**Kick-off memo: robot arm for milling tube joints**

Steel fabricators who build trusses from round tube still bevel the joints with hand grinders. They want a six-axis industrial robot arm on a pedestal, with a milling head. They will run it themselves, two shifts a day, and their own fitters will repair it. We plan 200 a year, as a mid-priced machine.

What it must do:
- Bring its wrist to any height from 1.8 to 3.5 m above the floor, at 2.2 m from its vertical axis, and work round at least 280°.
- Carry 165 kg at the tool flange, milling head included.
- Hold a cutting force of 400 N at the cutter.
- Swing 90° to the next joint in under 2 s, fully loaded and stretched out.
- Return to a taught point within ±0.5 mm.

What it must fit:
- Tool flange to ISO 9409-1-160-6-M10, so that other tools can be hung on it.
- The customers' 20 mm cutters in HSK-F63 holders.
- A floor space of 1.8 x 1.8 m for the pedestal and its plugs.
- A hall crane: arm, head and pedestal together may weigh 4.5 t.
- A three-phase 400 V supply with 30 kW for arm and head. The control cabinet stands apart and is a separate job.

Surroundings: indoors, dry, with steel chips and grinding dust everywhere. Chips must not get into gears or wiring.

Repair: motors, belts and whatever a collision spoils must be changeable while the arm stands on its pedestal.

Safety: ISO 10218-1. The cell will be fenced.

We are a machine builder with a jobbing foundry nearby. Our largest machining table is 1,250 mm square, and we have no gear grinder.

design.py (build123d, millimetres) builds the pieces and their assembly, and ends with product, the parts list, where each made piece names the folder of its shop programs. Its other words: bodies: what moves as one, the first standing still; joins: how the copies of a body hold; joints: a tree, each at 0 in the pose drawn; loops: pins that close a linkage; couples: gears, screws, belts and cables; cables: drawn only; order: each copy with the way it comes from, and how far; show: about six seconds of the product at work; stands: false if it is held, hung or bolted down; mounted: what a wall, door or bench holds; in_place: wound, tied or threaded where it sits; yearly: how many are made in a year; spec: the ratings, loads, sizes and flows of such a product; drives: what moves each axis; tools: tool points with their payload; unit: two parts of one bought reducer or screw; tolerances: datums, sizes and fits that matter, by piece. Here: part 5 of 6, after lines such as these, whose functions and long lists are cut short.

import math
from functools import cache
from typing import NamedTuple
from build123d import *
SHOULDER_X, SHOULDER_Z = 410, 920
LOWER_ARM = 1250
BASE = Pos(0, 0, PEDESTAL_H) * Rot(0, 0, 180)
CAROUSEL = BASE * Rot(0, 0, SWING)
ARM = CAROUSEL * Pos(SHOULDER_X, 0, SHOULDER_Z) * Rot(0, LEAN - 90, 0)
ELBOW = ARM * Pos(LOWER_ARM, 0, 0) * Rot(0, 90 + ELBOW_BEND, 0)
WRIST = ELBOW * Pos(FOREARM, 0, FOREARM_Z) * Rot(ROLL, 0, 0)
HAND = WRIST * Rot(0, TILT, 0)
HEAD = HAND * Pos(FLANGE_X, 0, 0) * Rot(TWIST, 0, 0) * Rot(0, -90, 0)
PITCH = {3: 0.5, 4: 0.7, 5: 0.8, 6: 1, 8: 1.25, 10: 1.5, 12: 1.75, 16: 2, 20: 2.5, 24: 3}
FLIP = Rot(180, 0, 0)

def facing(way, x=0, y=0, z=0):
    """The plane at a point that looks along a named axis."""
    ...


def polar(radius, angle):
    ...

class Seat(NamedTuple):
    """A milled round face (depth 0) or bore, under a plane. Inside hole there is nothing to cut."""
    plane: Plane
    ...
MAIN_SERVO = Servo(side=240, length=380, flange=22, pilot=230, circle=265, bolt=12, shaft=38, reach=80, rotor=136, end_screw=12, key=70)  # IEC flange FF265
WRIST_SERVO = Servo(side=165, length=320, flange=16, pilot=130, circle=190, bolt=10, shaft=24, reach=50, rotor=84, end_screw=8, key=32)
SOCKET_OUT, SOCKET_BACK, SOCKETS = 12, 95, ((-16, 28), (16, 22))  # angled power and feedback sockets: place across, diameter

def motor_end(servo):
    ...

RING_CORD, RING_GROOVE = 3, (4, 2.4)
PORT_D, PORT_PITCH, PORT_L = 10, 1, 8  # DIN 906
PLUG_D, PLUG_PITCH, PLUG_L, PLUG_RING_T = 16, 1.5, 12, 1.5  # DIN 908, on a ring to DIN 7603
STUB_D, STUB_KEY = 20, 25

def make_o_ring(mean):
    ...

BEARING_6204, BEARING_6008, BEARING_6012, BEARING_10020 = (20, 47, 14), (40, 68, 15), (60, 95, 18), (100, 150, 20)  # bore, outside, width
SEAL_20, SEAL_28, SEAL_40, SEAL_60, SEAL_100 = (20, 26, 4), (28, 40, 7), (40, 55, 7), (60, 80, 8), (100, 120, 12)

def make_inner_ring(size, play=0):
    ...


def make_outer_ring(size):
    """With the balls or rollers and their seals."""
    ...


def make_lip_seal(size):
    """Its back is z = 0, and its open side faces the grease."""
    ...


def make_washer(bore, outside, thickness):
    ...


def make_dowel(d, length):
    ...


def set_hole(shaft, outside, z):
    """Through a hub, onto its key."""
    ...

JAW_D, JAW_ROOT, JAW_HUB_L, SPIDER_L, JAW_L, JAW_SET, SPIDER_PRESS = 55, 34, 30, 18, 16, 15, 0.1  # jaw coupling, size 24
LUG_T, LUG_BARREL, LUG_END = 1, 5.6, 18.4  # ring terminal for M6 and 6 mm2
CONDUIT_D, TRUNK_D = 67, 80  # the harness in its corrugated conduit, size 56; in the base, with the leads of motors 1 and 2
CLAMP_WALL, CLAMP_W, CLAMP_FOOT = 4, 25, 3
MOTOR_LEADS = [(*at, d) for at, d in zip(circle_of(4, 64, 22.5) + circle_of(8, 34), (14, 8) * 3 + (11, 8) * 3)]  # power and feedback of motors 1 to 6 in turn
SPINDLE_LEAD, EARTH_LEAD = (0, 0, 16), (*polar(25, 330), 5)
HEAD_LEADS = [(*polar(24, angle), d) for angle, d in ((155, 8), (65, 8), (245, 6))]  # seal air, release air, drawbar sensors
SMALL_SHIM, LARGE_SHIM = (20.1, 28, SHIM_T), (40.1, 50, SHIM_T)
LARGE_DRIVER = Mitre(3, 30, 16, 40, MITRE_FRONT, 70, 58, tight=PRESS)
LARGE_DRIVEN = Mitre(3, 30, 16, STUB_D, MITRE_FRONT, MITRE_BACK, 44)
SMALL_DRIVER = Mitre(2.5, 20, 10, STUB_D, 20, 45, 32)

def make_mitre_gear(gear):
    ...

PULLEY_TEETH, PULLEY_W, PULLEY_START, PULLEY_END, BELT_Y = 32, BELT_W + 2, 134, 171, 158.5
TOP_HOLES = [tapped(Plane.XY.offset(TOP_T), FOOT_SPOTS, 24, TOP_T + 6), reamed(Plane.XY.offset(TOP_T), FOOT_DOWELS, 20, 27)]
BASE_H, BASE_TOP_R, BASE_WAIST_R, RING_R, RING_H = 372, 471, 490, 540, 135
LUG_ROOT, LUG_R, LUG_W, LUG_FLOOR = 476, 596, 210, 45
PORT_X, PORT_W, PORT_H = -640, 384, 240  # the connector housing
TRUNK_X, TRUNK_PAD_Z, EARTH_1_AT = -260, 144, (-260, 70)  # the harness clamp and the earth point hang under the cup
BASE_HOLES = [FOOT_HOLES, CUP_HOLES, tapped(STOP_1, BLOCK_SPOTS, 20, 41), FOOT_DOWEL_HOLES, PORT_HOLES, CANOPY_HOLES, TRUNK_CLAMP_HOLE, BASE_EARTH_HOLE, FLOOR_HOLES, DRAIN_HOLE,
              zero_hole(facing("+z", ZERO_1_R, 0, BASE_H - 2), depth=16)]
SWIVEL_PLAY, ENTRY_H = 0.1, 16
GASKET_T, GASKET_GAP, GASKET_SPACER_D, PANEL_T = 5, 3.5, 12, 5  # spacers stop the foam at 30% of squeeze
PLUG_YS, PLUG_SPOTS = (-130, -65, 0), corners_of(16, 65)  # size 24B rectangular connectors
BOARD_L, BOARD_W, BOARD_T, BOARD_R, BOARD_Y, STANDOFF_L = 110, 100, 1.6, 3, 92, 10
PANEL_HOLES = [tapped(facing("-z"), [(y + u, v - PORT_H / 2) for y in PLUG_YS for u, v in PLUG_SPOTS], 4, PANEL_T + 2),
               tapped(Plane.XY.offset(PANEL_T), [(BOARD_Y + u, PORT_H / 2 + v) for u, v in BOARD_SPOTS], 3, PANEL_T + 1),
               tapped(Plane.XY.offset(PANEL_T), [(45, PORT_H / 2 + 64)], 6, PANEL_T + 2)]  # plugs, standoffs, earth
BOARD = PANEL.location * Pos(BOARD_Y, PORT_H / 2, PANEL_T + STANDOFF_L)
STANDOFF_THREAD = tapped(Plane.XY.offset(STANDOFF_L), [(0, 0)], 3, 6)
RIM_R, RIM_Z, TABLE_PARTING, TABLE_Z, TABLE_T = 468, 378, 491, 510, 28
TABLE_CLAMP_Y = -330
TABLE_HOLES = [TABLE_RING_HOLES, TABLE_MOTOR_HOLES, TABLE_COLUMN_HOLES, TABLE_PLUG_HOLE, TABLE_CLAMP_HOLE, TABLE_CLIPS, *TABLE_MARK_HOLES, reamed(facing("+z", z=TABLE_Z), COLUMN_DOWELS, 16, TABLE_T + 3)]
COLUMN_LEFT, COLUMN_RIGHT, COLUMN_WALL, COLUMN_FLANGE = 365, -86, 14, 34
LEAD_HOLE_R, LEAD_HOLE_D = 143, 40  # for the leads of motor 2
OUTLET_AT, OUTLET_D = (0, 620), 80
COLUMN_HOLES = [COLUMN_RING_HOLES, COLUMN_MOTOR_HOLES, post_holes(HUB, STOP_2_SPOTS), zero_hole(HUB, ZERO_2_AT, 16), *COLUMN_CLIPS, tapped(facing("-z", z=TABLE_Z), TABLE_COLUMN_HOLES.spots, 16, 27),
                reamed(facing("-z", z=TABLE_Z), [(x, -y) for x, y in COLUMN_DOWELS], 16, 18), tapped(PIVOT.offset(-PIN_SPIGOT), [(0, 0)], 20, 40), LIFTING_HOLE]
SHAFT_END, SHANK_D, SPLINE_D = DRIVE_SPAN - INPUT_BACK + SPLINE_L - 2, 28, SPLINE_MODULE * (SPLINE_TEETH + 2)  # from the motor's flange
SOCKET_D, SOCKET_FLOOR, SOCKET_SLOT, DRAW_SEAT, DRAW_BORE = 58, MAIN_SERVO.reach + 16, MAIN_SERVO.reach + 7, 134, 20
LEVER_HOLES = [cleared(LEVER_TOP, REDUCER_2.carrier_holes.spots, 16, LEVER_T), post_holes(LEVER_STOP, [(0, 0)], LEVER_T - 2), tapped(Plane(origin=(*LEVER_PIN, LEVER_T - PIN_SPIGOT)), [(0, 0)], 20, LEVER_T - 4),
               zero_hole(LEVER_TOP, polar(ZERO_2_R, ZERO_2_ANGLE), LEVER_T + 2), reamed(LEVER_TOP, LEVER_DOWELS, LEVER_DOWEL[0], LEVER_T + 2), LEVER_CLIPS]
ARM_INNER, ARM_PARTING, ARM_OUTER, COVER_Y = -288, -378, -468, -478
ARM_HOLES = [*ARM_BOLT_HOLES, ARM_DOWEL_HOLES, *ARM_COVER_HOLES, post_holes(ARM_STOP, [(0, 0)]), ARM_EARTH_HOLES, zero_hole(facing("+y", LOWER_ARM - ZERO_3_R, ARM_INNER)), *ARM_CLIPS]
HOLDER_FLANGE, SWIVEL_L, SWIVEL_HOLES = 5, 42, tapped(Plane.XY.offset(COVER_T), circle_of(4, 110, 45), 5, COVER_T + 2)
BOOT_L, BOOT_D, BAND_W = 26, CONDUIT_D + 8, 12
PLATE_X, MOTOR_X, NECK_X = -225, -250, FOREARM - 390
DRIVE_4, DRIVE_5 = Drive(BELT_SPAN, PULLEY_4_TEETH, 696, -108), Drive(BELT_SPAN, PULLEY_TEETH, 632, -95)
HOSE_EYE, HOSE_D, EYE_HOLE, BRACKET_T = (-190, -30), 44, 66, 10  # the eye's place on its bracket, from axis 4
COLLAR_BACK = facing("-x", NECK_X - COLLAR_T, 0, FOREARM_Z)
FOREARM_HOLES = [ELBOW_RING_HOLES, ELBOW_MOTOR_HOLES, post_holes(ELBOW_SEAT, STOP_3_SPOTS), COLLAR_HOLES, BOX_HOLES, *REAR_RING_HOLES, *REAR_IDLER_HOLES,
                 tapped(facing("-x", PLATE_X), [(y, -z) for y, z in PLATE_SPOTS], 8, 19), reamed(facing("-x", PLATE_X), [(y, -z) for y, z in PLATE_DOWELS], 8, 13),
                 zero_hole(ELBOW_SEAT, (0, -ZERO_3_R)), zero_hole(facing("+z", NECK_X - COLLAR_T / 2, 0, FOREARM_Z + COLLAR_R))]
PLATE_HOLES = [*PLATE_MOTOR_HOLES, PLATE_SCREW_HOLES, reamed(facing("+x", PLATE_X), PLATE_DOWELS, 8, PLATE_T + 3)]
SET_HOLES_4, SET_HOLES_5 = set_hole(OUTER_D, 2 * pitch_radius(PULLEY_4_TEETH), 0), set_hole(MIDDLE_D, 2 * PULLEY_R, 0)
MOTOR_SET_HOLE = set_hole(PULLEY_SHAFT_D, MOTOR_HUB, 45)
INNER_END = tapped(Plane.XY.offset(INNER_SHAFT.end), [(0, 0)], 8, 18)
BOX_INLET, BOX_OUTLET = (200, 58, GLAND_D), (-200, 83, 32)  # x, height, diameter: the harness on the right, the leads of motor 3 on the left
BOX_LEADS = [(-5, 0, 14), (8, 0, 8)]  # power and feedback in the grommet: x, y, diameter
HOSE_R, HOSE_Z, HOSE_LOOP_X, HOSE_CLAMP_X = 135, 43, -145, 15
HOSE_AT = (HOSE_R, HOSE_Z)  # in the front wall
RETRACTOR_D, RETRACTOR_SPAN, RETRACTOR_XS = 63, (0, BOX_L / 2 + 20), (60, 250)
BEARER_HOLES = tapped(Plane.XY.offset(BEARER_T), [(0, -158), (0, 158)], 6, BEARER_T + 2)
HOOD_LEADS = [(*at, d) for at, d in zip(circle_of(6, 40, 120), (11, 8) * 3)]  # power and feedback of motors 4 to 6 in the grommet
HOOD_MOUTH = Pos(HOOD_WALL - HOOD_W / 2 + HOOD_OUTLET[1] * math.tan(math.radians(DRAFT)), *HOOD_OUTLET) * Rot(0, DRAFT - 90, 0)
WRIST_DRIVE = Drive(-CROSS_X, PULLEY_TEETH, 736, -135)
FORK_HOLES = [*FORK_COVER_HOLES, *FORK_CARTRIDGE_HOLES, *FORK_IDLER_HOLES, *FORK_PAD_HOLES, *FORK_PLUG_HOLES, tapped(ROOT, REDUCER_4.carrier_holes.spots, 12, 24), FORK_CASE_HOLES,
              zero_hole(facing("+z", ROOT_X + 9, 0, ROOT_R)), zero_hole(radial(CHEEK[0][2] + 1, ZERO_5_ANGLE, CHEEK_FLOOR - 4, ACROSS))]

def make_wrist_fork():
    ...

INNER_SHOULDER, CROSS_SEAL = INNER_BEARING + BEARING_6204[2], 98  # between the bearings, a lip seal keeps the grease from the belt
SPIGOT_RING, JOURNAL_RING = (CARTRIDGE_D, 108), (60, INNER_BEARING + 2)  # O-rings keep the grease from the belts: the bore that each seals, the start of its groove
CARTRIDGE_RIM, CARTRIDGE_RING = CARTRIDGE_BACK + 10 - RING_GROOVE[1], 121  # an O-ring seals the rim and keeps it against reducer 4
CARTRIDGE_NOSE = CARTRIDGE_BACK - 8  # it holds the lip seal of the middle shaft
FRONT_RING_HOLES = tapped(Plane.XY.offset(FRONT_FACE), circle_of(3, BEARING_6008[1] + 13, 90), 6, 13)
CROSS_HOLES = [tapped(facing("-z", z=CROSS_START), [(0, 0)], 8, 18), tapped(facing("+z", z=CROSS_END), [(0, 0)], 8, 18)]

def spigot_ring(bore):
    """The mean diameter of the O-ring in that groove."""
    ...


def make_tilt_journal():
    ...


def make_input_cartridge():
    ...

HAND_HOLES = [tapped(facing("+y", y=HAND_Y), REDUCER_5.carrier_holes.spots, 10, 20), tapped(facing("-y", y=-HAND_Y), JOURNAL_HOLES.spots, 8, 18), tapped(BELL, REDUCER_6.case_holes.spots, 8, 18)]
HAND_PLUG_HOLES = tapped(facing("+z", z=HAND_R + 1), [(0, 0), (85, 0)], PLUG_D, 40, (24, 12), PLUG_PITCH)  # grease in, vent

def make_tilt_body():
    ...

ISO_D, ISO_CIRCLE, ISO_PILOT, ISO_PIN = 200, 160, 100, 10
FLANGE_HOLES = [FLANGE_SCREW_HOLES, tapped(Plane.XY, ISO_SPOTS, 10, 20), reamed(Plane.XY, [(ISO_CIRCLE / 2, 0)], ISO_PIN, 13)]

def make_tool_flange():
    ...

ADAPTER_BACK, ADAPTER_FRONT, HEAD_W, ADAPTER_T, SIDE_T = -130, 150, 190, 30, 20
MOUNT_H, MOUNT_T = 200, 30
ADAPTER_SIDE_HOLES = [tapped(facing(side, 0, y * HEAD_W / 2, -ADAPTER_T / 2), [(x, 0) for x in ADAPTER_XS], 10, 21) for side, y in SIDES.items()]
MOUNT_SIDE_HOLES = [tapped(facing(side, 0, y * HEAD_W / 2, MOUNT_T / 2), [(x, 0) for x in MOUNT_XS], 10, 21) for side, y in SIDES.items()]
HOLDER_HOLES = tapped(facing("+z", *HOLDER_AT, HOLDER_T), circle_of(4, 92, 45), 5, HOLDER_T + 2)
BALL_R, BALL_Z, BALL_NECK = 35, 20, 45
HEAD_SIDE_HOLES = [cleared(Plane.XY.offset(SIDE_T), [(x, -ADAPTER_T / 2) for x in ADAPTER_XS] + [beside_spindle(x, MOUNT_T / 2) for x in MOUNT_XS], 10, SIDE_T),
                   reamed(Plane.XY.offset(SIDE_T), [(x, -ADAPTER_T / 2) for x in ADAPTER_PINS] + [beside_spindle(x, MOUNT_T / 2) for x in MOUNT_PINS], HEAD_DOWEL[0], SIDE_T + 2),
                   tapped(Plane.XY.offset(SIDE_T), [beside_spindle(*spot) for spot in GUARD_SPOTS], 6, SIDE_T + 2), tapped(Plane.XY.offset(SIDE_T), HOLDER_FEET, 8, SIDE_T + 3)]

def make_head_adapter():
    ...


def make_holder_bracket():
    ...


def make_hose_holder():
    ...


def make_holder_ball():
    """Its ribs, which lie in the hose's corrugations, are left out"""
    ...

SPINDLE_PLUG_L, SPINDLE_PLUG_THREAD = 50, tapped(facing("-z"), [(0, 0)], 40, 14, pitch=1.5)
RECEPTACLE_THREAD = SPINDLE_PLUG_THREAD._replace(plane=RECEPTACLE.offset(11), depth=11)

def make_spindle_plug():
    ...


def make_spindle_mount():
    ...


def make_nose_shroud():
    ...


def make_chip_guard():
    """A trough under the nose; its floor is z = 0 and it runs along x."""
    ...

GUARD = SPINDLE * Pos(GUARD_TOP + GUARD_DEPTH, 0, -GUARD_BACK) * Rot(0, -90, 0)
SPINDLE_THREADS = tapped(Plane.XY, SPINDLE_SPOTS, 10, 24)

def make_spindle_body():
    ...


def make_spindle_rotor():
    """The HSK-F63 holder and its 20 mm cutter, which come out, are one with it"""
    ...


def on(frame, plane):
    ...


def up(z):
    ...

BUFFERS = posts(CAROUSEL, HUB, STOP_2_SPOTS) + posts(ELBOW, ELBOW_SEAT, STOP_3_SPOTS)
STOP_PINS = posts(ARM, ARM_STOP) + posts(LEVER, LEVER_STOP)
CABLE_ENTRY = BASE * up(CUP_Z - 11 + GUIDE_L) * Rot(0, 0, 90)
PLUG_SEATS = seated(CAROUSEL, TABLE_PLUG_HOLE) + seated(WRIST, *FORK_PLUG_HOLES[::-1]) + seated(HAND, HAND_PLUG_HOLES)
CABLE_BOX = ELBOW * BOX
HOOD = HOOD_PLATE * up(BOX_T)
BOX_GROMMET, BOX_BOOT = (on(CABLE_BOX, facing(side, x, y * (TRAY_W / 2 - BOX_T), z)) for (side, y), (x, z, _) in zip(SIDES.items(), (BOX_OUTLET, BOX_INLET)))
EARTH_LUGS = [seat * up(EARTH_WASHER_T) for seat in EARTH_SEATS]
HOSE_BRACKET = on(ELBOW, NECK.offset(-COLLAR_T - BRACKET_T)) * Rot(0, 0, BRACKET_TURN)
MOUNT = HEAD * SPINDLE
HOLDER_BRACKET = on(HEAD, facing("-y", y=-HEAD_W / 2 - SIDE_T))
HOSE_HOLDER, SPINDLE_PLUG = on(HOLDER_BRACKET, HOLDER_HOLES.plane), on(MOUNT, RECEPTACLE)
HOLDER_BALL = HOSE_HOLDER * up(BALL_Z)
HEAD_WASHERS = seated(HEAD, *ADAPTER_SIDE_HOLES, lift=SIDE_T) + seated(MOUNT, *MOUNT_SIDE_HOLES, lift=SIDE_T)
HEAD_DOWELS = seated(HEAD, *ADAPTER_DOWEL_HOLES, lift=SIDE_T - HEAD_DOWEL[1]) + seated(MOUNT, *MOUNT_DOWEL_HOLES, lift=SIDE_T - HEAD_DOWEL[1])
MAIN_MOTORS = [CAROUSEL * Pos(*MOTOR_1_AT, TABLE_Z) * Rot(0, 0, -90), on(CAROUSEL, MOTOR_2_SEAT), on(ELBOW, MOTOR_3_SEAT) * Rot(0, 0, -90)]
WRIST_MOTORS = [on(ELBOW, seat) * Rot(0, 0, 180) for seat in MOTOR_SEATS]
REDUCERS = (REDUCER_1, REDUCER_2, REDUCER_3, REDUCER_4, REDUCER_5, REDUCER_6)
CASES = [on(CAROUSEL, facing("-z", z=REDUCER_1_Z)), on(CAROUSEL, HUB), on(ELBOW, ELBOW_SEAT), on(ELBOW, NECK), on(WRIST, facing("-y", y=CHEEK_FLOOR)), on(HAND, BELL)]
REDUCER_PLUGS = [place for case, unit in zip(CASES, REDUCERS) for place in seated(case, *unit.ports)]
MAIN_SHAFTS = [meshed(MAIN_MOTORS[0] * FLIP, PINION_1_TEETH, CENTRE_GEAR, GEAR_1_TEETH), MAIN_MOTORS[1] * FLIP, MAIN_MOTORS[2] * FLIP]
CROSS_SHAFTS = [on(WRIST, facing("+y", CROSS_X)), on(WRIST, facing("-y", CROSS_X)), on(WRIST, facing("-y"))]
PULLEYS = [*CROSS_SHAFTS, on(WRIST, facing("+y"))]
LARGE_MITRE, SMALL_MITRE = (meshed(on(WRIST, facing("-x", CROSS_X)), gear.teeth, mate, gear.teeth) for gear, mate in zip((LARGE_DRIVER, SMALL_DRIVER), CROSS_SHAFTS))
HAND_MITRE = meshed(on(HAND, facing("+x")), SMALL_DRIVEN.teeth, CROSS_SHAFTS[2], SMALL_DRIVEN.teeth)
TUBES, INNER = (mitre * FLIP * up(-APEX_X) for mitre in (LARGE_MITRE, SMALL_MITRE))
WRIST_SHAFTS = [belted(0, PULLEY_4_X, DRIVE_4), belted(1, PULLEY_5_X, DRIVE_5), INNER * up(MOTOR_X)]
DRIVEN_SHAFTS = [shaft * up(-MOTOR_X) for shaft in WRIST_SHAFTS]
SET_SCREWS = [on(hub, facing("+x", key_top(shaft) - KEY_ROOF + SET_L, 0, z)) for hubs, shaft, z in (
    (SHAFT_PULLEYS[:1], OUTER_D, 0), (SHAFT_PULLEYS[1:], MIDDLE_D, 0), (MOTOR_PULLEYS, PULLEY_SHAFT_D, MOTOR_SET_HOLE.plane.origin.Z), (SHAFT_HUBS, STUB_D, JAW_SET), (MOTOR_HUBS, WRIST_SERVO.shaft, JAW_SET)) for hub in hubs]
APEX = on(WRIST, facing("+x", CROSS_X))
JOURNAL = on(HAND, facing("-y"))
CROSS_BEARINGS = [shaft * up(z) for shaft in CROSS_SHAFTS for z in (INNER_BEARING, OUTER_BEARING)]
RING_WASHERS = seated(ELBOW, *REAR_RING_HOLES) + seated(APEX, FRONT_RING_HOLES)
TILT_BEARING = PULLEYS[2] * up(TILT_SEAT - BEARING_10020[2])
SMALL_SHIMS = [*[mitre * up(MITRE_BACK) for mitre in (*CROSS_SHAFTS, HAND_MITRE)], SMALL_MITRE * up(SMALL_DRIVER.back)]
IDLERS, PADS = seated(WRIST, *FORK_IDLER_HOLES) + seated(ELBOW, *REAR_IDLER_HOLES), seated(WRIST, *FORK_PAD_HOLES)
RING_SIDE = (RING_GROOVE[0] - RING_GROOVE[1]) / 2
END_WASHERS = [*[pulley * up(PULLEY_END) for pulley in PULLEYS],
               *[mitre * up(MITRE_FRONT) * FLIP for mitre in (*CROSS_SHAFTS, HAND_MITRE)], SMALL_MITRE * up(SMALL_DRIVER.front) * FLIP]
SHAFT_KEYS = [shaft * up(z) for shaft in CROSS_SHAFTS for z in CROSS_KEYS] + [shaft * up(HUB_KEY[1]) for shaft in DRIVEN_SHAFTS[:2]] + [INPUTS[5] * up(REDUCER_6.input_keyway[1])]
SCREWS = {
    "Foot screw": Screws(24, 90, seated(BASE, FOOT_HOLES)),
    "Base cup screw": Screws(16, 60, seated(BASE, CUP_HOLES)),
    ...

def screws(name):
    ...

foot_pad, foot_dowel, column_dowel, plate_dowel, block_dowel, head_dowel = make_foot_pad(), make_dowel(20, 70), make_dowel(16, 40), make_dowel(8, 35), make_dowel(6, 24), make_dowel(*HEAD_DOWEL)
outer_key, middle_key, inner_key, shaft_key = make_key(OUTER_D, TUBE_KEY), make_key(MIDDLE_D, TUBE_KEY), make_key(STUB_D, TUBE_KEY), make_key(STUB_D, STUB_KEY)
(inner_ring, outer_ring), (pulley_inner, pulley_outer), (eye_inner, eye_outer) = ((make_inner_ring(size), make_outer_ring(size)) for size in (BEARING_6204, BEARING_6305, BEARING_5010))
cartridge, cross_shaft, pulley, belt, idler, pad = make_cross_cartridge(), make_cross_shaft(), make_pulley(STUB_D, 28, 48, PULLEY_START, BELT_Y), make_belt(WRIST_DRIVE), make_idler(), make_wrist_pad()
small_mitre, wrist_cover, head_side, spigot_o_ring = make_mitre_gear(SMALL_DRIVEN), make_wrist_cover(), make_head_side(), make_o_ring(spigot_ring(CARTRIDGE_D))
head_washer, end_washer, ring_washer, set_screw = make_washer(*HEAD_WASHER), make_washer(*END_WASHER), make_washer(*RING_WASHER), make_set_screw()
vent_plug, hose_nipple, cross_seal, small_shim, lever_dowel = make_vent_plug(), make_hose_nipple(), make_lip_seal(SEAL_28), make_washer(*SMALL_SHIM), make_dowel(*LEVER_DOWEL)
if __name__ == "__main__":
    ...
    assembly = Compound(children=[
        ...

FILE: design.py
        TILT_BEARING * make_outer_ring(BEARING_10020),  # Tilt bearing outer ring-1
        TILT_BEARING * make_inner_ring(BEARING_10020),  # Tilt bearing inner ring-1
        *[place * outer_ring for place in CROSS_BEARINGS],  # Cross bearing outer ring
        *[place * inner_ring for place in CROSS_BEARINGS],  # Cross bearing inner ring
        WRIST * make_wrist_fork(),  # Wrist fork-1
        *[place * wrist_cover for place in (WRIST, WRIST * FLIP)],  # Wrist cover
        APEX * make_input_cartridge(),  # Input cartridge-1
        APEX * up(CARTRIDGE_RIM) * make_o_ring(CARTRIDGE_RING),  # Cartridge O-ring-1
        APEX * up(CARTRIDGE_NOSE) * make_lip_seal(SEAL_40),  # Middle seal-1
        *[place * cartridge for place in CROSS_SHAFTS[:2]],  # Cross cartridge
        *[place * up(CROSS_SEAL) * FLIP * cross_seal for place in CROSS_SHAFTS],  # Cross seal
        *[place * up(SPIGOT_RING[1] + RING_SIDE) * spigot_o_ring for place in CROSS_SHAFTS[:2]],  # Spigot O-ring
        *[place * cross_shaft for place in CROSS_SHAFTS],  # Cross shaft
        *[place * shaft_key for place in SHAFT_KEYS],  # Shaft key
        LARGE_MITRE * make_mitre_gear(LARGE_DRIVER),  # Large mitre driver-1
        CROSS_SHAFTS[0] * make_mitre_gear(LARGE_DRIVEN),  # Large mitre gear-1
        SMALL_MITRE * make_mitre_gear(SMALL_DRIVER),  # Small mitre driver-1
        *[place * small_mitre for place in CROSS_SHAFTS[1:]],  # Small mitre gear
        HAND_MITRE * small_mitre,  # Hand mitre gear-1
        LARGE_MITRE * up(LARGE_DRIVER.back) * make_washer(*LARGE_SHIM),  # Large shim pack-1
        *[place * small_shim for place in SMALL_SHIMS],  # Small shim pack

        *[place * pulley for place in PULLEYS],  # Pulley
        *[place * up(BELT_Y) * belt for place in (PULLEYS[3], PULLEYS[2])],  # Belt
        *[place * idler for place in IDLERS],  # Idler
        *[place * pad for place in PADS],  # Wrist buffer
        *[place * end_washer for place in END_WASHERS],  # End washer
        HAND * make_tilt_body(),  # Tilt body-1
        JOURNAL * make_tilt_journal(),  # Tilt journal-1
        JOURNAL * up(JOURNAL_RING[1] + RING_SIDE) * make_o_ring(spigot_ring(JOURNAL_RING[0])),  # Journal O-ring-1
        HEAD * FLIP * make_tool_flange(),  # Tool flange-1
        HEAD * Pos(ISO_CIRCLE / 2, 0, -12) * make_dowel(ISO_PIN, 24),  # Flange dowel-1
        HEAD * make_head_adapter(),  # Head adapter-1
        *[on(HEAD, facing("-y", y=y)) * head_side for y in (HEAD_W / 2 + SIDE_T, -HEAD_W / 2)],  # Head side
        *[place * head_dowel for place in HEAD_DOWELS],  # Head dowel
        *[place * head_washer for place in HEAD_WASHERS],  # Head washer
        MOUNT * make_spindle_mount(),  # Spindle mount-1
        MOUNT * up(MOUNT_T) * make_nose_shroud(),  # Nose shroud-1
        HEAD * GUARD * make_chip_guard(),  # Chip guard-1
        MOUNT * make_spindle_body(),  # Spindle body-1
        MOUNT * make_spindle_rotor(),  # Spindle rotor-1
        SPINDLE_PLUG * make_spindle_plug(),  # Spindle plug-1
        HOLDER_BRACKET * make_holder_bracket(),  # Holder bracket-1
        HOSE_HOLDER * make_hose_holder(),  # Hose holder-1
        HOLDER_BALL * make_holder_ball(),  # Holder ball-1
        *[place * screw for place, screw in screws("Foot screw")],  # Foot screw
        *[place * screw for place, screw in screws("Base cup screw")],  # Base cup screw
        *[place * screw for place, screw in screws("Connector plate screw")],  # Connector plate screw
        *[place * screw for place, screw in screws("Connector screw")],  # Connector screw
        *[place * screw for place, screw in screws("Board screw")],  # Board screw
        *[place * screw for place, screw in screws("Canopy screw, thread lock")],  # Canopy screw, thread lock
        *[place * screw for place, screw in screws("Earth screw")],  # Earth screw
        *[place * screw for place, screw in screws("Clamp screw, thread lock")],  # Clamp screw, thread lock
        *[place * screw for place, screw in screws("Base cover screw, thread lock")],  # Base cover screw, thread lock
        *[place * screw for place, screw in screws("Stop block screw")],  # Stop block screw
        *[place * screw for place, screw in screws("Buffer screw")],  # Buffer screw
        *[place * screw for place, screw in screws("Stop pin screw")],  # Stop pin screw
        *[place * screw for place, screw in screws("Lever stop screw")],  # Lever stop screw
        *[place * screw for place, screw in screws("Reducer 1 screw")],  # Reducer 1 screw
        *[place * screw for place, screw in screws("Centre gear screw")],  # Centre gear screw
        *[place * screw for place, screw in screws("Draw screw, thread lock")],  # Draw screw, thread lock
        *[place * screw for place, screw in screws("Column screw")],  # Column screw
        *[place * screw for place, screw in screws("Zero block screw")],  # Zero block screw
        *[place * screw for place, screw in screws("Main motor screw")],  # Main motor screw
        *[place * screw for place, screw in screws("Elbow motor screw")],  # Elbow motor screw
        *[place * screw for place, screw in screws("Reducer 2 screw")],  # Reducer 2 screw
        *[place * screw for place, screw in screws("Shoulder screw")],  # Shoulder screw
        *[place * screw for place, screw in screws("Balancer screw, thread lock")],  # Balancer screw, thread lock
        *[place * screw for place, screw in screws("Elbow screw")],  # Elbow screw
        *[place * screw for place, screw in screws("Arm cover screw, thread lock")],  # Arm cover screw, thread lock
        *[place * screw for place, screw in screws("Swivel screw, thread lock")],  # Swivel screw, thread lock
        *[place * screw for place, screw in screws("Reducer 3 screw")],  # Reducer 3 screw
        *[place * screw for place, screw in screws("Motor plate screw")],  # Motor plate screw
        *[place * screw for place, screw in screws("Wrist motor screw")],  # Wrist motor screw
        *[place * screw for place, screw in screws("Ring screw, thread lock")],  # Ring screw, thread lock
        *[place * screw for place, screw in screws("End screw, thread lock")],  # End screw, thread lock
        *[place * screw for place, screw in screws("Collar screw")],  # Collar screw
        *[place * screw for place, screw in screws("Bracket screw")],  # Bracket screw
        *[place * screw for place, screw in screws("Box foot screw")],  # Box foot screw
        *[place * screw for place, screw in screws("Box lid screw, thread lock")],  # Box lid screw, thread lock
        *[place * screw for place, screw in screws("Bearer screw, thread lock")],  # Bearer screw, thread lock
        *[place * screw for place, screw in screws("Hood screw, thread lock")],  # Hood screw, thread lock
        *[place * screw for place, screw in screws("Box screw, thread lock")],  # Box screw, thread lock
        *[place * screw for place, screw in screws("Loop guide screw, thread lock")],  # Loop guide screw, thread lock
        *[place * screw for place, screw in screws("Hose clamp screw, thread lock")],  # Hose clamp screw, thread lock
        *[place * screw for place, screw in screws("Fork screw")],  # Fork screw
        *[place * screw for place, screw in screws("Cartridge screw")],  # Cartridge screw
        *[place * screw for place, screw in screws("Reducer 5 screw")],  # Reducer 5 screw
        *[place * screw for place, screw in screws("Idler screw")],  # Idler screw
        *[place * screw for place, screw in screws("Pad screw, thread lock")],  # Pad screw, thread lock
        *[place * screw for place, screw in screws("Wrist cover screw, thread lock")],  # Wrist cover screw, thread lock
        *[place * screw for place, screw in screws("Tilt body screw")],  # Tilt body screw
        *[place * screw for place, screw in screws("Journal screw")],  # Journal screw
        *[place * screw for place, screw in screws("Reducer 6 screw")],  # Reducer 6 screw
        *[place * screw for place, screw in screws("Flange screw")],  # Flange screw
        *[place * screw for place, screw in screws("Adapter screw")],  # Adapter screw
        *[place * screw for place, screw in screws("Head side screw, thread lock")],  # Head side screw, thread lock
        *[place * screw for place, screw in screws("Spindle screw")],  # Spindle screw
        *[place * screw for place, screw in screws("Guard screw, thread lock")],  # Guard screw, thread lock
        *[place * screw for place, screw in screws("Holder bracket screw, thread lock")],  # Holder bracket screw, thread lock
        *[place * screw for place, screw in screws("Holder screw, thread lock")],  # Holder screw, thread lock
    ])


# ================================================================ product
RED, DARK, LIGHT, BLACK = "#a00608 paint", "#48484a paint", "#c4c4c6 paint", "black rubber"
STEEL, IRON, ALLOY, SHAFT_STEEL, PLATE_ALLOY = "mild steel S235", "ductile iron", "aluminium A356", "alloy steel 42CrMo4", "aluminium 6061-T6"
SERVO_NAMES = ("stator", "rotor", "brake", "encoder", "cap")
MAIN_MOTOR = "AC servo motor 400 V 7.5 kW, 36 N m to 2000 rpm, peak 108 N m, top speed 3000 rpm, with 24 V brake 60 N m and multiturn absolute encoder"
WRIST_MOTOR = "AC servo motor 400 V 3.2 kW, 10 N m, peak 30 N m, 3000 rpm, with 24 V brake 18 N m and multiturn absolute encoder"
SPINDLE_MOTOR = "milling spindle motor 400 V 12 kW, 19 N m to 6000 rpm, top speed 12000 rpm, with fan, encoder, drawbar sensors, HSK-F63 holder and 20 mm cutter"
BALANCER_UNIT = "hydropneumatic pulling counterbalance cylinder 30 kN, stroke 300, with two nitrogen accumulators and gauge"
SWIVEL_UNIT = "split swivel flange with rotating sleeve for corrugated conduit size 56"
HOLDER_UNIT = "split ball-joint holder with flange for a 44 mm dress hose, 25 degrees each way, pull 500 N"
ENTRY_UNIT = "split rotating cable entry for a 100 mm tube, 17 leads, dust-tight"


def xyz(frame, *point):
    return list((frame * Pos(*point)).position)


def toward(frame, *way):
    return list(((frame * Pos(*way)).position - frame.position).normalized())


def copies(name, first=1, last=None):
    return [f"{name}-{k}" for k in range(first, (last or (len(SCREWS[name].places) if name in SCREWS else first)) + 1)]


def each(*names):
    return [copy for name in names for copy in copies(name)]


def threads(*groups):
    return [thread for holes in groups if holes.pitch for thread in holes.threads()]


def male(d, pitch, length):
    return [{"male": True, "d": d, "pitch": pitch, "from": [0, 0, 0], "to": [0, 0, -length]}]


def made(name, material, finish, *holes):
    return {name: {"folder": name.lower().replace(" ", "_"), "material": material, "finish": finish, **({"threads": threads(*holes)} if threads(*holes) else {})}}


def close_bores(sides, position, free=(), faces=()):
    """The pilots and bearing seats of a casting: bored to H7, or milled to H8 where they are too large to bore. Bores of the free diameters line up with nothing."""
    bores = [seat for seats in sides.values() for seat in seats if isinstance(seat, Seat) and seat.fit]
    zones = [0.3 if seat.d in free else position if seat.d <= 100 else round(position + 0.1, 2) for seat in bores]
    return {"general": "ISO 2768-mK", "features": [{"at": list(seat.plane.offset(-seat.depth / 2).origin), "d": seat.d, "size": "H7" if seat.d <= 100 else "H8", "position": zone, "ra": 1.6} for seat, zone in zip(bores, zones)] + close_faces(0.1, *faces)}


K6_20, K7_47 = [0, 0.015], [-0.018, 0.007]  # ISO 286; the shafts from their nominal size up to the limit of k6
M5_100 = [-0.007, 0.008]  # ISO 286, about the size of the tilt bearing's seat
N6_26, N6_47 = [-0.004, 0.009], [-0.008, 0.008]  # from the seats as they are drawn


def close_rounds(*rounds, position=0.03, **more):
    """The seats of a turned piece, which run true to each other: diameter, place along the axis, tolerance."""
    return {"general": "ISO 2768-mK", "features": [{"at": [0, 0, z], "d": d, "size": band, "position": position, "ra": 0.8} for d, z, band in rounds] + more.pop("features", []), **more}


def close_faces(band, *points):
    """Faces that place a mitre gear along its axis; what they add up to stays inside the range of its shim pack."""
    return [{"at": list(point), "place": band} for point in points]


def bought(name, what, material="steel", finish="steel", **more):
    return {name: {"bought": what, "material": material, "finish": finish, **more}}


def servo_pieces(kind, what, servo, grams):
    return {f"{kind} motor {part}": {"bought": what, "material": "steel" if part == "rotor" else "aluminium", "finish": "steel" if part == "rotor" else DARK, "grams": mass,
                                     **({"threads": threads(motor_end(servo))} if part == "rotor" else {})} for part, mass in zip(SERVO_NAMES, grams)}


def reducer_pieces(k, unit):
    holes = (threads(unit.case_holes, *unit.ports), threads(unit.carrier_holes, *unit.carrier_ways), threads(*unit.input_holes))
    pieces = {f"Reducer {k} {part}": {"bought": unit.name, "material": "steel", "finish": "steel" if part == "input" else RED, "grams": mass, **({"threads": tapped_holes} if tapped_holes else {})}
              for part, mass, tapped_holes in zip(("case", "carrier", "input"), unit.grams, holes)}
    return pieces | (o_ring_piece(f"O-ring {k}", unit.ring) if unit.ring else {})


def screw_piece(name):
    size, length, _, button = SCREWS[name]
    if size > 20:
        return bought(name, f"socket cap screw M{size} x {length}, class 12.9", finish="blackened steel", threads=male(size, PITCH[size], length))
    return {name: {"bought": f"{'ISO7380' if button else 'ISO4762'} M{size}x{length}"}}


def o_ring_piece(name, mean):
    return bought(name, f"O-ring {mean - RING_CORD:g} x {RING_CORD}, NBR 70", "rubber NBR", BLACK)


def bearing_pieces(name, what):
    return bought(f"{name} outer ring", what) | bought(f"{name} inner ring", what)


def servo(kind, k, parts=SERVO_NAMES):
    return [f"{kind} motor {part}-{k}" for part in parts]


def housing(kind, k):
    return servo(kind, k, ("stator", "brake", "encoder", "cap"))


def reducer(k):
    return each(f"Reducer {k} case", f"Reducer {k} carrier", f"Reducer {k} input")


def rings(name, k=1):
    return [f"{name} outer ring-{k}", f"{name} inner ring-{k}"]


def end_cap(*numbers):
    return [f"{name}-{k}" for k in numbers for name in ("End washer", "End screw, thread lock")]


def buffers(first):
    return [copy for name in ("Stop post", "Buffer sleeve", "Buffer screw") for copy in copies(name, first, first + 1)]


def plugs(k):
    return [f"Grease plug-{k}", f"Vent plug-{k}", *copies("Plug ring", 2 * k - 1, 2 * k)]


def earth(k):
    return [f"{name}-{k}" for name in ("Earth washer", "Earth lug", "Earth screw")]


def balancer_pivot(k):
    return [f"{name}-{k}" for name in ("Balancer pin", "Eye bearing inner ring", "Pin cap", "Balancer screw, thread lock")]


def coupled_rotor(k):
    return [f"{name}-{k}" for name in ("Wrist motor rotor", "Motor hub", "Coupling spider", "Shaft hub")] + [f"Set screw, thread lock-{k + first}" for first in (4, 7)]


def pulley_shaft_parts(k):
    return [f"Pulley shaft-{k}", f"Motor pulley-{k}", f"Pulley key-{k}", f"Shaft key-{k + 6}", f"Set screw, thread lock-{k + 2}", *copies("Pulley bearing inner ring", 2 * k - 1, 2 * k)]


def cross_shaft_parts(k):
    return [f"Cross shaft-{k}", f"Pulley-{k}", f"Small shim pack-{k}", *copies("Shaft key", 2 * k - 1, 2 * k), *copies("Cross bearing inner ring", 2 * k - 1, 2 * k), *end_cap(k, 4 + k)]


def hinge(name, carrier, body, frame, way=(0, 0, 1), **more):
    return {"name": name, "type": "hinge", "on": carrier, "moves": body, "at": xyz(frame, 0, 0, 0), "axis": toward(frame, *way), **more}


def put(names, frame, travel, way=(0, 0, 1)):
    """A step of the order; the pieces come from the frame's +z side, or from its -z side if travel is negative."""
    return {"put": [names] if isinstance(names, str) else names, "from": toward(frame, *(v * math.copysign(1, travel) for v in way)), "travel": abs(travel)}


def tighten(name, first=1, last=None, well=2):
    return put(copies(name, first, last), SCREWS[name].places[first - 1], SCREWS[name].length + well)


def reach_in(name):
    """Screws of the collar are brought in from the side, behind it."""
    length, places = SCREWS[name][1:3]
    return [{"put": [copy], "path": [[(length + 2) * v for v in toward(place, *Z)], list(2 * (place.position - on(ELBOW, COLLAR_BACK).position))]} for copy, place in zip(copies(name), places)]


def over_foot(names, angle):
    """Into a foot lug, from under the carousel's rim."""
    return {"put": names, "path": [[0, 0, RING_H + LUG_FLOOR + 15], [300 * v for v in toward(BASE, *polar(1, angle), 0)]]}


def group(name, *steps):
    return {"group": name, "steps": list(steps)}


def lay_key(name, shaft, reach=0):
    """A key is laid in from the side, after a reach along its shaft if that lies in a housing."""
    return {"put": [name], "path": [[12 * v for v in toward(shaft, 1, 0, 0)], [-reach * v for v in toward(shaft, 0, 0, 1)]]} if reach else put(name, shaft, 20, (1, 0, 0))


def close_end(k):
    return [put(name, END_WASHERS[k - 1], 40) for name in end_cap(k)]


def fit_buffers(first, last):
    return [put(copies("Stop post", first, last), BUFFERS[first - 1], 100), tighten("Buffer screw", first, last), put(copies("Buffer sleeve", first, last), BUFFERS[first - 1], 100)]


def fit_stop_pin(k):
    return [put(f"Stop post-{len(BUFFERS) + k}", STOP_PINS[k - 1], 100), tighten(("Stop pin screw", "Lever stop screw")[k - 1])]


def fit_plugs(k):
    """The filling plug and the vent of gear room k."""
    return [put(name, PLUG_SEATS[n - 1], 40) for n, plug in ((2 * k - 1, "Grease plug"), (2 * k, "Vent plug")) for name in (f"Plug ring-{n}", f"{plug}-{k}")]


def fit_ports(k):
    """The two plugs of reducer k."""
    return [put(f"Reducer plug-{n}", REDUCER_PLUGS[n - 1], 12) for n in (2 * k - 3, 2 * k - 2)]


def fit_earth(k):
    return [put(name, EARTH_LUGS[k - 1], 20) for name in earth(k)]


def keep_ring(first, travel):
    return [put(copies("Ring washer", first, first + 2), RING_WASHERS[first - 1], travel), tighten("Ring screw, thread lock", first, first + 2, travel)]


BELT_ROOM = 200  # travel out of it


def fit_hub(hub, key, shaft, k, lift):
    """In the belt room: a key, the hub on it, and its set screw."""
    screw = {"put": [f"Set screw, thread lock-{k}"], "path": [[lift * v for v in toward(SET_SCREWS[k - 1], *Z)], [-BELT_ROOM * v for v in toward(TUBES, *Z)]]}
    return [lay_key(key, shaft, BELT_ROOM), put(hub, TUBES, -BELT_ROOM), screw]


def fit_pulley_shaft(k):
    shaft = DRIVEN_SHAFTS[k - 1]
    return [group(f"pulley shaft {k}", {"put": [f"Pulley shaft-{k}"]}, put(rings("Pulley bearing", 2 * k - 1), shaft, -130), put(rings("Pulley bearing", 2 * k), shaft, 30)),
            put(f"@pulley shaft {k}", shaft, -BELT_ROOM - 20), *keep_ring(3 * k + 1, BELT_ROOM), *fit_hub(f"Motor pulley-{k}", f"Pulley key-{k}", shaft, k + 2, 28)]


def fit_wrist_motor(k):
    shaft = WRIST_SHAFTS[k - 1]
    return [group(f"motor {k + 3}", {"put": servo("Wrist", k)}, put(f"Motor hub-{k}", shaft, 50), put(f"Set screw, thread lock-{k + 7}", SET_SCREWS[k + 6], 20), put(f"Coupling spider-{k}", shaft, 30)),
            put(f"@motor {k + 3}", shaft, -100)]


def fit_idler(k, travel):
    """It is turned on its hub until the belt has its tension, and its screw is tightened."""
    return [put(f"Idler-{k}", IDLERS[k - 1], travel), tighten("Idler screw", k, k, travel)]


def fit_wrist_belt(k, *pulleys):
    """Both pulleys have flanges, so they are laid into the belt on the bench, and the three go on together."""
    return [group(f"belt {k}", {"put": [f"Pulley-{n}" for n in pulleys]}, {"put": [f"Belt-{k}"], "in_place": "wound"}), put(f"@belt {k}", IDLERS[k - 1], 50), *[step for n in pulleys for step in close_end(n)],
            *fit_idler(k, 40), put(f"Wrist cover-{k}", IDLERS[k - 1], 50), tighten("Wrist cover screw, thread lock", 8 * k - 7, 8 * k)]


def fit_head_side(k, way):
    """The side is screwed to the spindle's mount, and the two are reamed and pinned."""
    return [put(f"Head side-{k}", HEAD, 30, way), *side_screws(3 * k + 6, 3 * k + 7), put(copies("Head dowel", 2 * k + 3, 2 * k + 4), HEAD, 40, way)]


def side_screws(first, last):
    return [put(copies("Head washer", first, last), HEAD_WASHERS[first - 1], 10), tighten("Head side screw, thread lock", first, last)]


def fit_reducer(k, travel=60):
    """Onto its seat, with the O-ring in its groove."""
    return [group(f"reducer {k}", {"put": reducer(k)}, *fit_ports(k), put(f"O-ring {k}-1", CASES[k - 1], -100)), put(f"@reducer {k}", CASES[k - 1], travel), tighten(f"Reducer {k} screw")]


def fit_main_motor(k):
    shaft = MAIN_SHAFTS[k - 1]
    return [group(f"motor {k}", {"put": servo("Main", k)}, put(f"Input shaft-{k - 1}", shaft, 100), tighten("Draw screw, thread lock", k - 1, k - 1, SHAFT_END - DRAW_SEAT + 2)), put(f"@motor {k}", shaft, -400)]


def build_cartridge(k, body, o_ring, mitre, *first):
    shaft = CROSS_SHAFTS[k - 1]
    return group(f"cartridge {k}", {"put": [body]}, *first, put(o_ring, shaft, -60), put(f"Cross seal-{k}", shaft, -40), put(rings("Cross bearing", 2 * k - 1), shaft, -30), put(f"Cross shaft-{k}", shaft, 120),
                 put(rings("Cross bearing", 2 * k), shaft, 70), put(f"Small shim pack-{k}", shaft, -50), *[lay_key(name, shaft) for name in copies("Shaft key", 2 * k - 1, 2 * k)], put(mitre, shaft, -50), *close_end(4 + k))


def route(*stations):
    """Stations (body, frame, point, way) of a cable or bundle, each with the bundle's cross axis carried along untwisted."""
    planes = []
    for body, frame, point, way in stations:
        way = Vector(toward(frame, *way))
        if planes:
            last = planes[-1][1]
            across = last.x_dir - (last.z_dir + way) * (last.x_dir.dot(way) / (1 + last.z_dir.dot(way)))
        planes.append((body, Plane(xyz(frame, *point), x_dir=across if planes else None, z_dir=way)))
    return planes


def lane(bundle, place=(0, 0)):
    """The stations of one cable at its place in a bundle."""
    return [(body, Plane(plane.location * Pos(*place))) for body, plane in bundle]


def cable(d, *legs, finish=BLACK):
    """A cable through its own stations (tuples) and along lanes (lists)."""
    stations = [station for leg in legs for station in (leg if isinstance(leg, list) else route(leg))]
    return {"d": d, "finish": finish, "through": [[body, list(plane.origin), list(plane.z_dir)] for body, plane in stations]}


def into_motor(body, motor, size, socket):
    return body, motor, (size.side / 2 + SOCKET_OUT, SOCKETS[socket][0], size.length - SOCKET_BACK + 8), Z


X, Y, Z, BACK, RIGHT, DOWN = (1, 0, 0), (0, 1, 0), (0, 0, 1), (-1, 0, 0), (0, -1, 0), (0, 0, -1)

# Each conduit is held fast at one end; the other lies on the joint's axis in a swivel, so that the conduit neither twists nor bends as the joint turns.
# Only the loose torsion-rated leads twist: 135 and 230 degrees over the 3.3 m from the turntable's clamp to the box
PLUG_BACK = PORT_X - GASKET_GAP - PANEL_T + 16
BOARD_PLUGS = [(x, y) for y in (34, 12) for x in (-28, 0, 28)]  # of the six encoders
TRUNK_PLUG, PLUG_TOP = (0, -38), BOARD_T + 7
TRUNK_Z, TABLE_RUN_Z, BOX_LANE = TRUNK_PAD_Z - TRUNK_D / 2 - CLAMP_WALL, TABLE_Z - 6 + CONDUIT_D / 2 + CLAMP_WALL, -106
LOOP_Y, LOOP_R = -560, 170  # where the two conduits turn back, and their bend radius
# A loop behind the plugs lets their plate be drawn out.
IN_BASE = [("pedestal", BASE, (-450, 110, TRUNK_Z), X), ("pedestal", BASE, (TRUNK_X - 20, 0, TRUNK_Z), X), ("pedestal", BASE, (-120, 0, TRUNK_Z), X), ("pedestal", BASE, (0, 0, TRUNK_Z + 120), Z), ("carousel", CABLE_ENTRY, (0, 0, ENTRY_H + 3), Z)]
AT_SHOULDER = [("carousel", CAROUSEL, (OUTLET_AT[0], COLUMN_RIGHT + 8, OUTLET_AT[1]), RIGHT), ("carousel", CAROUSEL, (0, TABLE_CLAMP_Y + 30, TABLE_RUN_Z), RIGHT), ("carousel", CAROUSEL, (0, LOOP_Y, TABLE_RUN_Z), RIGHT),
               *[("carousel", CAROUSEL, (x, LOOP_Y - LOOP_R, z), (13, 0, 12)) for x, z in ((125, 655), (285, 805))], ("carousel", CAROUSEL, (SHOULDER_X, LOOP_Y, SHOULDER_Z), Y), ("lower arm", ARM, (0, COVER_Y + 5, 0), Y)]
IN_ARM = [("lower arm", ARM, (100, -380, 0), X), ("lower arm", ARM, (LOWER_ARM - 100, -380, 0), X)]
AT_ELBOW = [("lower arm", ARM, (LOWER_ARM, COVER_Y + 5, 0), RIGHT), ("forearm", ELBOW, (0, LOOP_Y, 0), RIGHT), ("forearm", ELBOW, (95, LOOP_Y - LOOP_R, 140), (2, 0, 3)), ("forearm", ELBOW, (190, LOOP_Y, 280), Y),
            ("forearm", BOX_BOOT, (0, 0, BOOT_L + 30), DOWN), ("forearm", BOX_BOOT, (0, 0, 0), DOWN)]
IN_BOX = [("forearm", CABLE_BOX, (BOX_INLET[0] - 70, BOX_LANE, BOX_INLET[1]), BACK)]
SLACK = [*[("forearm", CABLE_BOX, (x, -HOSE_R, HOSE_Z), BACK) for x in (HOSE_CLAMP_X + CLAMP_W, HOSE_LOOP_X)], ("forearm", CABLE_BOX, (HOSE_LOOP_X - HOSE_R, 0, HOSE_Z), Y),
         *[("forearm", CABLE_BOX, (x, *HOSE_AT), X) for x in (HOSE_LOOP_X, RETRACTOR_SPAN[1])]]
# From the eye to the holder the hose has 950, and 1230 with the retractor drawn out. Wound round the wrist to the controller's limits, it needs 1150 and bends to a radius of 120.
IN_HOSE = [*SLACK, ("forearm", ELBOW, (505, 38, 127), (0.6, -1, -0.25)), ("forearm", HOSE_BRACKET, (*HOSE_EYE, BRACKET_T / 2), (-0.2, 0, 1)),
           ("wrist", WRIST, (0, -385, 40), (0.6, -0.3, -0.75)), *[("head", HOLDER_BALL, (0, 0, z), DOWN) for z in (BALL_NECK, 0)]]
INTO_PLUG = [("head", SPINDLE_PLUG, (0, 0, SPINDLE_PLUG_L - 8), DOWN)]
TO_HEAD = route(*IN_BASE, *AT_SHOULDER, *IN_ARM, *AT_ELBOW, *IN_BOX, *IN_HOSE, *INTO_PLUG)
UP_AXIS_1, TO_ARM, TO_BOX = TO_HEAD[:len(IN_BASE)], TO_HEAD[:len(IN_BASE + AT_SHOULDER)], TO_HEAD[:-len(IN_BOX + IN_HOSE + INTO_PLUG)]
ARM_TO_BOX, BOX_TO_HEAD = TO_BOX[len(TO_ARM):], TO_HEAD[len(TO_BOX):]
EARTH_PLACE, EARTH = EARTH_LEAD[:2], "#7ab51d plastic"


def from_plug(k, rise=0):
    return "pedestal", BASE, (PLUG_BACK, PLUG_YS[k - 1], PORT_H / 2 + rise), X


def at_lug(k, way):
    """The lead comes into the lug's barrel (-1) or leaves it (1), bent up from the seat."""
    return ("pedestal", "pedestal", "lower arm", "lower arm", "forearm")[k - 1], EARTH_LUGS[k - 1], (LUG_END, 0, LUG_BARREL / 2), (way, 0, way / 2)


def head_lead(k, rise, **more):
    """From plug 3, beside the spindle's cable; in the hose it lies closer to it."""
    x, y, d = HEAD_LEADS[k]
    return cable(d, from_plug(3, rise), lane(TO_BOX, (x, y)), lane(BOX_TO_HEAD, (0.54 * x, 0.54 * y)), **more)


def motor_lead(k, socket):
    """Socket 0 takes the power and brake cable of motor k, socket 1 its encoder cable."""
    side, (*place, d) = (2 * socket - 1) * 12, MOTOR_LEADS[2 * k - 2 + socket]
    on_guide = [("forearm", CABLE_BOX, (x, 82 - 13 * (2 * k - 5 - socket), BOX_OUTLET[1]), BACK) for x in (0, -110 if k == 3 else -290)]  # side by side over the hose's loop
    start = ("pedestal", BASE * BOARD, (*BOARD_PLUGS[k - 1], PLUG_TOP), Z) if socket else from_plug(1 if k < 4 else 2, 16 * ((k - 1) % 3 - 2))
    if k == 1:
        legs = [lane(UP_AXIS_1, place), into_motor("carousel", MAIN_MOTORS[0], MAIN_SERVO, socket)]
    elif k == 2:
        legs = [lane(UP_AXIS_1, place), ("carousel", CAROUSEL, (240, 50 + side, 780), (2, 0, 1)), ("carousel", CAROUSEL, (480, 70, 850 - side), (2, 0.5, 1)),
                ("carousel", MAIN_MOTORS[1], (LEAD_HOLE_R, 0.75 * side, -45), Z), ("carousel", MAIN_MOTORS[1], (LEAD_HOLE_R, 0.75 * side, 20), Z), into_motor("carousel", MAIN_MOTORS[1], MAIN_SERVO, socket)]
    elif k == 3:
        legs = [lane(TO_BOX, place), *on_guide, *[("forearm", BOX_GROMMET, (*BOX_LEADS[socket][:2], z), Z) for z in (-8, 10)], into_motor("forearm", MAIN_MOTORS[2], MAIN_SERVO, socket)]
    else:
        x, y, _ = HOOD_LEADS[2 * k - 8 + socket]
        legs = [lane(TO_BOX, place), *on_guide, *[("forearm", HOOD * HOOD_MOUTH, (x, y, z), Z) for z in (-6, 10)],
                ("forearm", ELBOW, (MOTOR_X - 110 + 15 * (k - 4), -205 - side, 230), DOWN), into_motor("forearm", WRIST_MOTORS[k - 4], WRIST_SERVO, socket)]
    return cable(d, start, *legs)


product = {
    "name": "Six-axis industrial robot arm, 165 kg, on a pedestal, with a milling head",
    "yearly": 200,
    "pieces": {
        **made("Deck plate", STEEL, DARK), **made("Anchor sleeve", STEEL, DARK), **made("Side wall", STEEL, DARK), **made("Rear wall", STEEL, DARK), **made("Front wall", STEEL, DARK),
        **made("Corner wall", STEEL, DARK), **made("Toe bar", STEEL, DARK), **made("Pedestal rib", STEEL, DARK), **made("Top plate", STEEL, DARK, *TOP_HOLES), **made("Foot pad", STEEL, DARK),
        **made("Base", IRON, DARK, *BASE_HOLES), **made("Guide tube", STEEL, "steel"), **made("Connector gasket", "foam", BLACK), **made("Connector plate", STEEL, DARK, *PANEL_HOLES), **made("Connector canopy", STEEL, DARK),
        **made("Feedback board", "FR4", "green"), **made("Stop post", SHAFT_STEEL, "blackened steel"), **made("Turntable", IRON, RED, *TABLE_HOLES), **made("Column", IRON, RED, *COLUMN_HOLES),
        **made("Base cover", "steel DC01", DARK), **made("Stop block", SHAFT_STEEL, "blackened steel"), **made("Crush tube", STEEL, "blackened steel"),
        **made("Zero block", STEEL, RED), **made("Centre gear", SHAFT_STEEL, "steel"), **made("Pinion 1", SHAFT_STEEL, "steel"), **made("End plate", "steel C45", "steel"), **made("Input shaft", SHAFT_STEEL, "steel"),
        **made("Balancer lever", "structural steel S355", RED, *LEVER_HOLES), **made("Balancer pin", SHAFT_STEEL, "blackened steel"), **made("Pin cap", "steel C45", "blackened steel"), **made("Lower arm", IRON, RED, *ARM_HOLES), **made("Arm cover", STEEL, RED, SWIVEL_HOLES),
        **made("Forearm", ALLOY, RED, *FOREARM_HOLES), **made("Motor plate", ALLOY, RED, *PLATE_HOLES), **made("Box spacer", STEEL, DARK), **made("Hose bracket", STEEL, RED),
        **made("Cable tray", "steel DC01", DARK), **made("Cable lid", "steel DC01", DARK), **made("Lid gasket", "foam", BLACK), **made("Cable hood", "PA6-GF30 V0", "black plastic"),

        **made("Box bearer", STEEL, RED, BEARER_HOLES), **made("Loop guide", "acetal (POM)", "black plastic"), **made("Hood plate", "steel DC01", DARK), **made("Holder bracket", PLATE_ALLOY, LIGHT, HOLDER_HOLES),
        **made("Motor pulley", "steel C45", "steel", MOTOR_SET_HOLE), **made("Pulley shaft", SHAFT_STEEL, "steel"),
        **made("Outer shaft", "hardened shaft steel", "steel"), **made("Middle shaft", "hardened shaft steel", "steel"), **made("Inner shaft", "hardened shaft steel", "steel", INNER_END),
        **made("Wrist fork", IRON, RED, *FORK_HOLES), **made("Wrist cover", ALLOY, RED), **made("Input cartridge", "steel C45", "steel", FRONT_RING_HOLES), **made("Cross cartridge", "steel C45", "steel"),
        **made("Cross shaft", SHAFT_STEEL, "steel", *CROSS_HOLES), **made("Tilt body", IRON, RED, *HAND_HOLES, HAND_PLUG_HOLES), **made("Tilt journal", "steel C45", "blackened steel"), **made("Tool flange", SHAFT_STEEL, RED, *FLANGE_HOLES),
        **made("Head adapter", PLATE_ALLOY, LIGHT, *ADAPTER_SIDE_HOLES), **made("Head side", PLATE_ALLOY, LIGHT, *HEAD_SIDE_HOLES), **made("Spindle mount", PLATE_ALLOY, LIGHT, *MOUNT_SIDE_HOLES),
        **made("Nose shroud", PLATE_ALLOY, LIGHT), **made("Chip guard", "aluminium 5052-H32", LIGHT),
        **servo_pieces("Main", MAIN_MOTOR, MAIN_SERVO, (23000, 11000, 3600, 300, 1100)),
        **servo_pieces("Wrist", WRIST_MOTOR, WRIST_SERVO, (10400, 4000, 1700, 300, 600)),
        **{name: piece for k, unit in enumerate(REDUCERS, 1) for name, piece in reducer_pieces(k, unit).items()},
        **bought("Balancer barrel", BALANCER_UNIT, finish=RED, grams=32000), **bought("Balancer accumulators", BALANCER_UNIT, finish=DARK, grams=34000), **bought("Balancer rod", BALANCER_UNIT, finish=RED, grams=11000),
        **bought("Spindle body", SPINDLE_MOTOR, "aluminium", DARK, grams=29000, threads=[*threads(SPINDLE_THREADS), threads(RECEPTACLE_THREAD)[0] | {"male": True}]), **bought("Spindle rotor", SPINDLE_MOTOR, grams=11000),
        **bearing_pieces("Rear bearing", "ball bearing 6012-2RS, 60 x 95 x 18"), **bearing_pieces("Front bearing", "ball bearing 6008-2RS, 40 x 68 x 15"),
        **bearing_pieces("Tilt bearing", "crossed roller bearing CRBH 10020 UU, sealed, 100 x 150 x 20"), **bearing_pieces("Cross bearing", "ball bearing 6204-2RS, 20 x 47 x 14"),
        **bought("Large needle bearing", "drawn cup needle bearing HK4020-2RS, 40 x 47 x 20"), **bought("Small needle bearing", "drawn cup needle bearing HK2016-2RS, 20 x 26 x 16"),
        **bearing_pieces("Pulley bearing", "ball bearing 6305-2RS, 25 x 62 x 17"), **bearing_pieces("Tail bearing", "ball bearing 6804-2RS, 20 x 32 x 7"),
        **bearing_pieces("Eye bearing", "sealed and greased double-row cylindrical roller bearing NNF 5010, 50 x 80 x 40"),
        **bought("Small thrust bearing", "needle thrust bearing AXK2035 with two washers AS2035, 20 x 35 x 4"), **bought("Tail ring", "support washer 20 x 24 x 2, hardened steel"),
        **bought("Circlip", "shaft circlip DIN 471 40 x 1.75, groove 37.5 x 1.85", "spring steel", "blackened spring steel", flexible=True),
        **bought("Rear circlip", "shaft circlip DIN 471 60 x 2, groove 57 x 2.15", "spring steel", "blackened spring steel", flexible=True),
        **bought("Motor hub", "jaw coupling hub size 24, bore 24 with keyway, steel", threads=threads(set_hole(WRIST_SERVO.shaft, JAW_D, JAW_SET))),
        **bought("Shaft hub", "jaw coupling hub size 24, bore 20 with keyway, steel", threads=threads(set_hole(STUB_D, JAW_D, JAW_SET))),
        **bought("Coupling spider", "backlash-free spider size 24, polyurethane 98 Shore A, 60 N m", "TPU", "red plastic"),
        **o_ring_piece("Motor O-ring", MAIN_SERVO.pilot - RING_CORD), **o_ring_piece("Cartridge O-ring", CARTRIDGE_RING),
        **o_ring_piece("Spigot O-ring", spigot_ring(SPIGOT_RING[0])), **o_ring_piece("Journal O-ring", spigot_ring(JOURNAL_RING[0])),
        **bought("Shaft seal", "rotary shaft seal 60 x 80 x 8, type A, FKM", "rubber FKM", BLACK), **bought("Guide tube seal", "rotary shaft seal 100 x 120 x 12, type A, NBR", "rubber NBR", BLACK),
        **bought("Cross seal", "rotary shaft seal 28 x 40 x 7, type A, FKM", "rubber FKM", BLACK), **bought("Middle seal", "rotary shaft seal 40 x 55 x 7, type A, FKM", "rubber FKM", BLACK),
        **bought("Inner seal", "rotary shaft seal 20 x 26 x 4, type G for needle bearings, NBR", "rubber NBR", BLACK),
        **bought("Small shim pack", "shim rings 20 x 28 x 1, steel, DIN 988, a pack picked in steps of 0.05"), **bought("Large shim pack", "shim rings 40 x 50 x 1, steel, DIN 988, a pack picked in steps of 0.05"),
        **bought("Large mitre driver", "ground Zerol mitre gear, module 3, 30 teeth, left hand, case-hardened, bore 40 S7"), **bought("Large mitre gear", "ground Zerol mitre gear, module 3, 30 teeth, right hand, case-hardened, bore 20"),
        **bought("Small mitre driver", "ground Zerol mitre gear, module 2.5, 20 teeth, left hand, case-hardened, short hub"),
        **bought("Small mitre gear", "ground Zerol mitre gear, module 2.5, 20 teeth, right hand, case-hardened, long hub"), **bought("Hand mitre gear", "ground Zerol mitre gear, module 2.5, 20 teeth, left hand, case-hardened, long hub"),
        **bought("Pulley", "timing pulley HTD 8M, 32 teeth, 20 wide, flanged"), **bought("Belt", f"timing belt HTD {WRIST_DRIVE.length}-8M-20", "rubber CR", BLACK), **bought("Idler", "sealed belt tension roller 72 x 22 on an eccentric hub, throw 6", grams=420),
        **bought("Shaft pulley 4", "timing pulley HTD 8M, 48 teeth, 20 wide, flanged, bore 60", threads=threads(SET_HOLES_4)), **bought("Drive belt 4", f"timing belt HTD {DRIVE_4.length}-8M-20", "rubber CR", BLACK),
        **bought("Shaft pulley 5", "timing pulley HTD 8M, 32 teeth, 20 wide, flanged, bore 40", threads=threads(SET_HOLES_5)), **bought("Drive belt 5", f"timing belt HTD {DRIVE_5.length}-8M-20", "rubber CR", BLACK),
        **bought("Pulley key", "round-ended key 8 x 7 x 40, DIN 6885"), **bought("Outer key", "round-ended key 8 x 7 x 18, DIN 6885"), **bought("Middle key", "round-ended key 8 x 7 x 18, DIN 6885"),
        **bought("Inner key", "round-ended key 6 x 6 x 18, DIN 6885"), **bought("Shaft key", "round-ended key 6 x 6 x 25, DIN 6885"),
        **bought("Buffer sleeve", "polyurethane tube 88 x 55.5, 76 long, 92 Shore A", "TPU", BLACK), **bought("Wrist buffer", "polyurethane stop buffer 30 x 12, 92 Shore A, with steel washer", "TPU", BLACK),
        **bought("Connector", "heavy-duty rectangular connector size 24B, 690 V 70 A, coded modular inserts, bulkhead housing with hood", "aluminium", DARK, grams=680),
        **bought("Reducer plug", "taper screw plug DIN906 M10x1, steel, hexagon socket 5", threads=male(PORT_D, PORT_PITCH, PORT_L)),
        **bought("Standoff", "male-female hexagon standoff M3 x 10 + 5, brass", "brass", "brass", threads=threads(STANDOFF_THREAD) + male(3, PITCH[3], PANEL_T)),
        **bought("Grease plug", "screw plug DIN908 M16x1.5, steel, hexagon socket 8", threads=male(PLUG_D, PLUG_PITCH, PLUG_L)),
        **bought("Vent plug", "vent screw plug M16x1.5 with relief valve 0.1 bar, steel, hexagon socket 8", threads=male(PLUG_D, PLUG_PITCH, PLUG_L)),
        **bought("Drain plug", "taper screw plug DIN906 M16x1.5, steel, hexagon socket 8", threads=male(PLUG_D, PLUG_PITCH, 10)),
        **bought("Drain nipple", "nipple for 13 mm push-lock hose, taper thread M16x1.5, brass, hexagon 19", "brass", "brass", threads=male(PLUG_D, PLUG_PITCH, PLUG_L)),
        **bought("Plug ring", "flat sealing ring DIN 7603 16 x 20 x 1.5, copper, for M16", "copper, annealed", "copper"), **bought("Hatch plug", "rubber hole plug for a 100 mm hole", "rubber NBR", BLACK),
        **bought("Window plug", "rubber hole plug for a 60 mm hole", "rubber NBR", BLACK), **bought("Hood grommet", "slit rubber grommet for a 76 mm hole, six leads of 8 and 11, 3 mm panel", "rubber NBR", BLACK),
        **bought("Column grommet", "rubber grommet for an 80 mm hole, 80 x 68, 14 mm panel", "rubber NBR", BLACK), **bought("Box grommet", "slit rubber grommet for a 32 mm hole, two leads of 8 and 14, 2 mm panel", "rubber NBR", BLACK),
        **bought("Conduit swivel", SWIVEL_UNIT, "PA6", "black plastic"), **bought("Swivel sleeve", SWIVEL_UNIT, "PA6", "black plastic"),
        **bought("Cable entry", ENTRY_UNIT, "aluminium", "aluminium"), **bought("Entry insert", ENTRY_UNIT, "rubber NBR", BLACK),
        **bought("Base cover gasket", "self-adhesive closed-cell EPDM foam tape 9 x 3", "foam", BLACK), **bought("Box boot", "slit rubber sleeve grommet for an 80 mm hole, 80 x 67, 2 mm panel", "rubber NBR", BLACK),
        **bought("Boot clip", "worm-drive hose clip DIN 3017, 60 to 80 x 12", "stainless steel 304"), **bought("Hose guide", "polyurethane grommet for a 66 mm hole, 66 x 54, 10 mm panel", "TPU", BLACK),
        **bought("Trunk clamp", "P-clip 80 mm, band 25 wide, rubber-lined steel, M8", finish=BLACK, grams=120), **bought("Harness clamp", "P-clip 67 mm, band 25 wide, rubber-lined steel, M8", finish=BLACK, grams=105),
        **bought("Hose retractor", "spring retractor for a 44 mm dress hose, stroke 280, constant pull 40 N", "aluminium", "black plastic"), **bought("Earth lug", "crimp ring terminal M6, 4-6 mm2", "copper, tinned", "tin"),
        **bought("Hose clamp", "P-clip 44 mm, band 25 wide, rubber-lined steel, M6", finish=BLACK, grams=75),
        **bought("Hose holder", HOLDER_UNIT, "PA6", "black plastic"), **bought("Holder ball", HOLDER_UNIT, "PA6", "black plastic"),
        **bought("Spindle plug", "keyed round hybrid connector M40, 630 V 36 A, with signal contacts and two air couplings, knurled coupling ring", "zinc", DARK, grams=260, threads=threads(SPINDLE_PLUG_THREAD)),
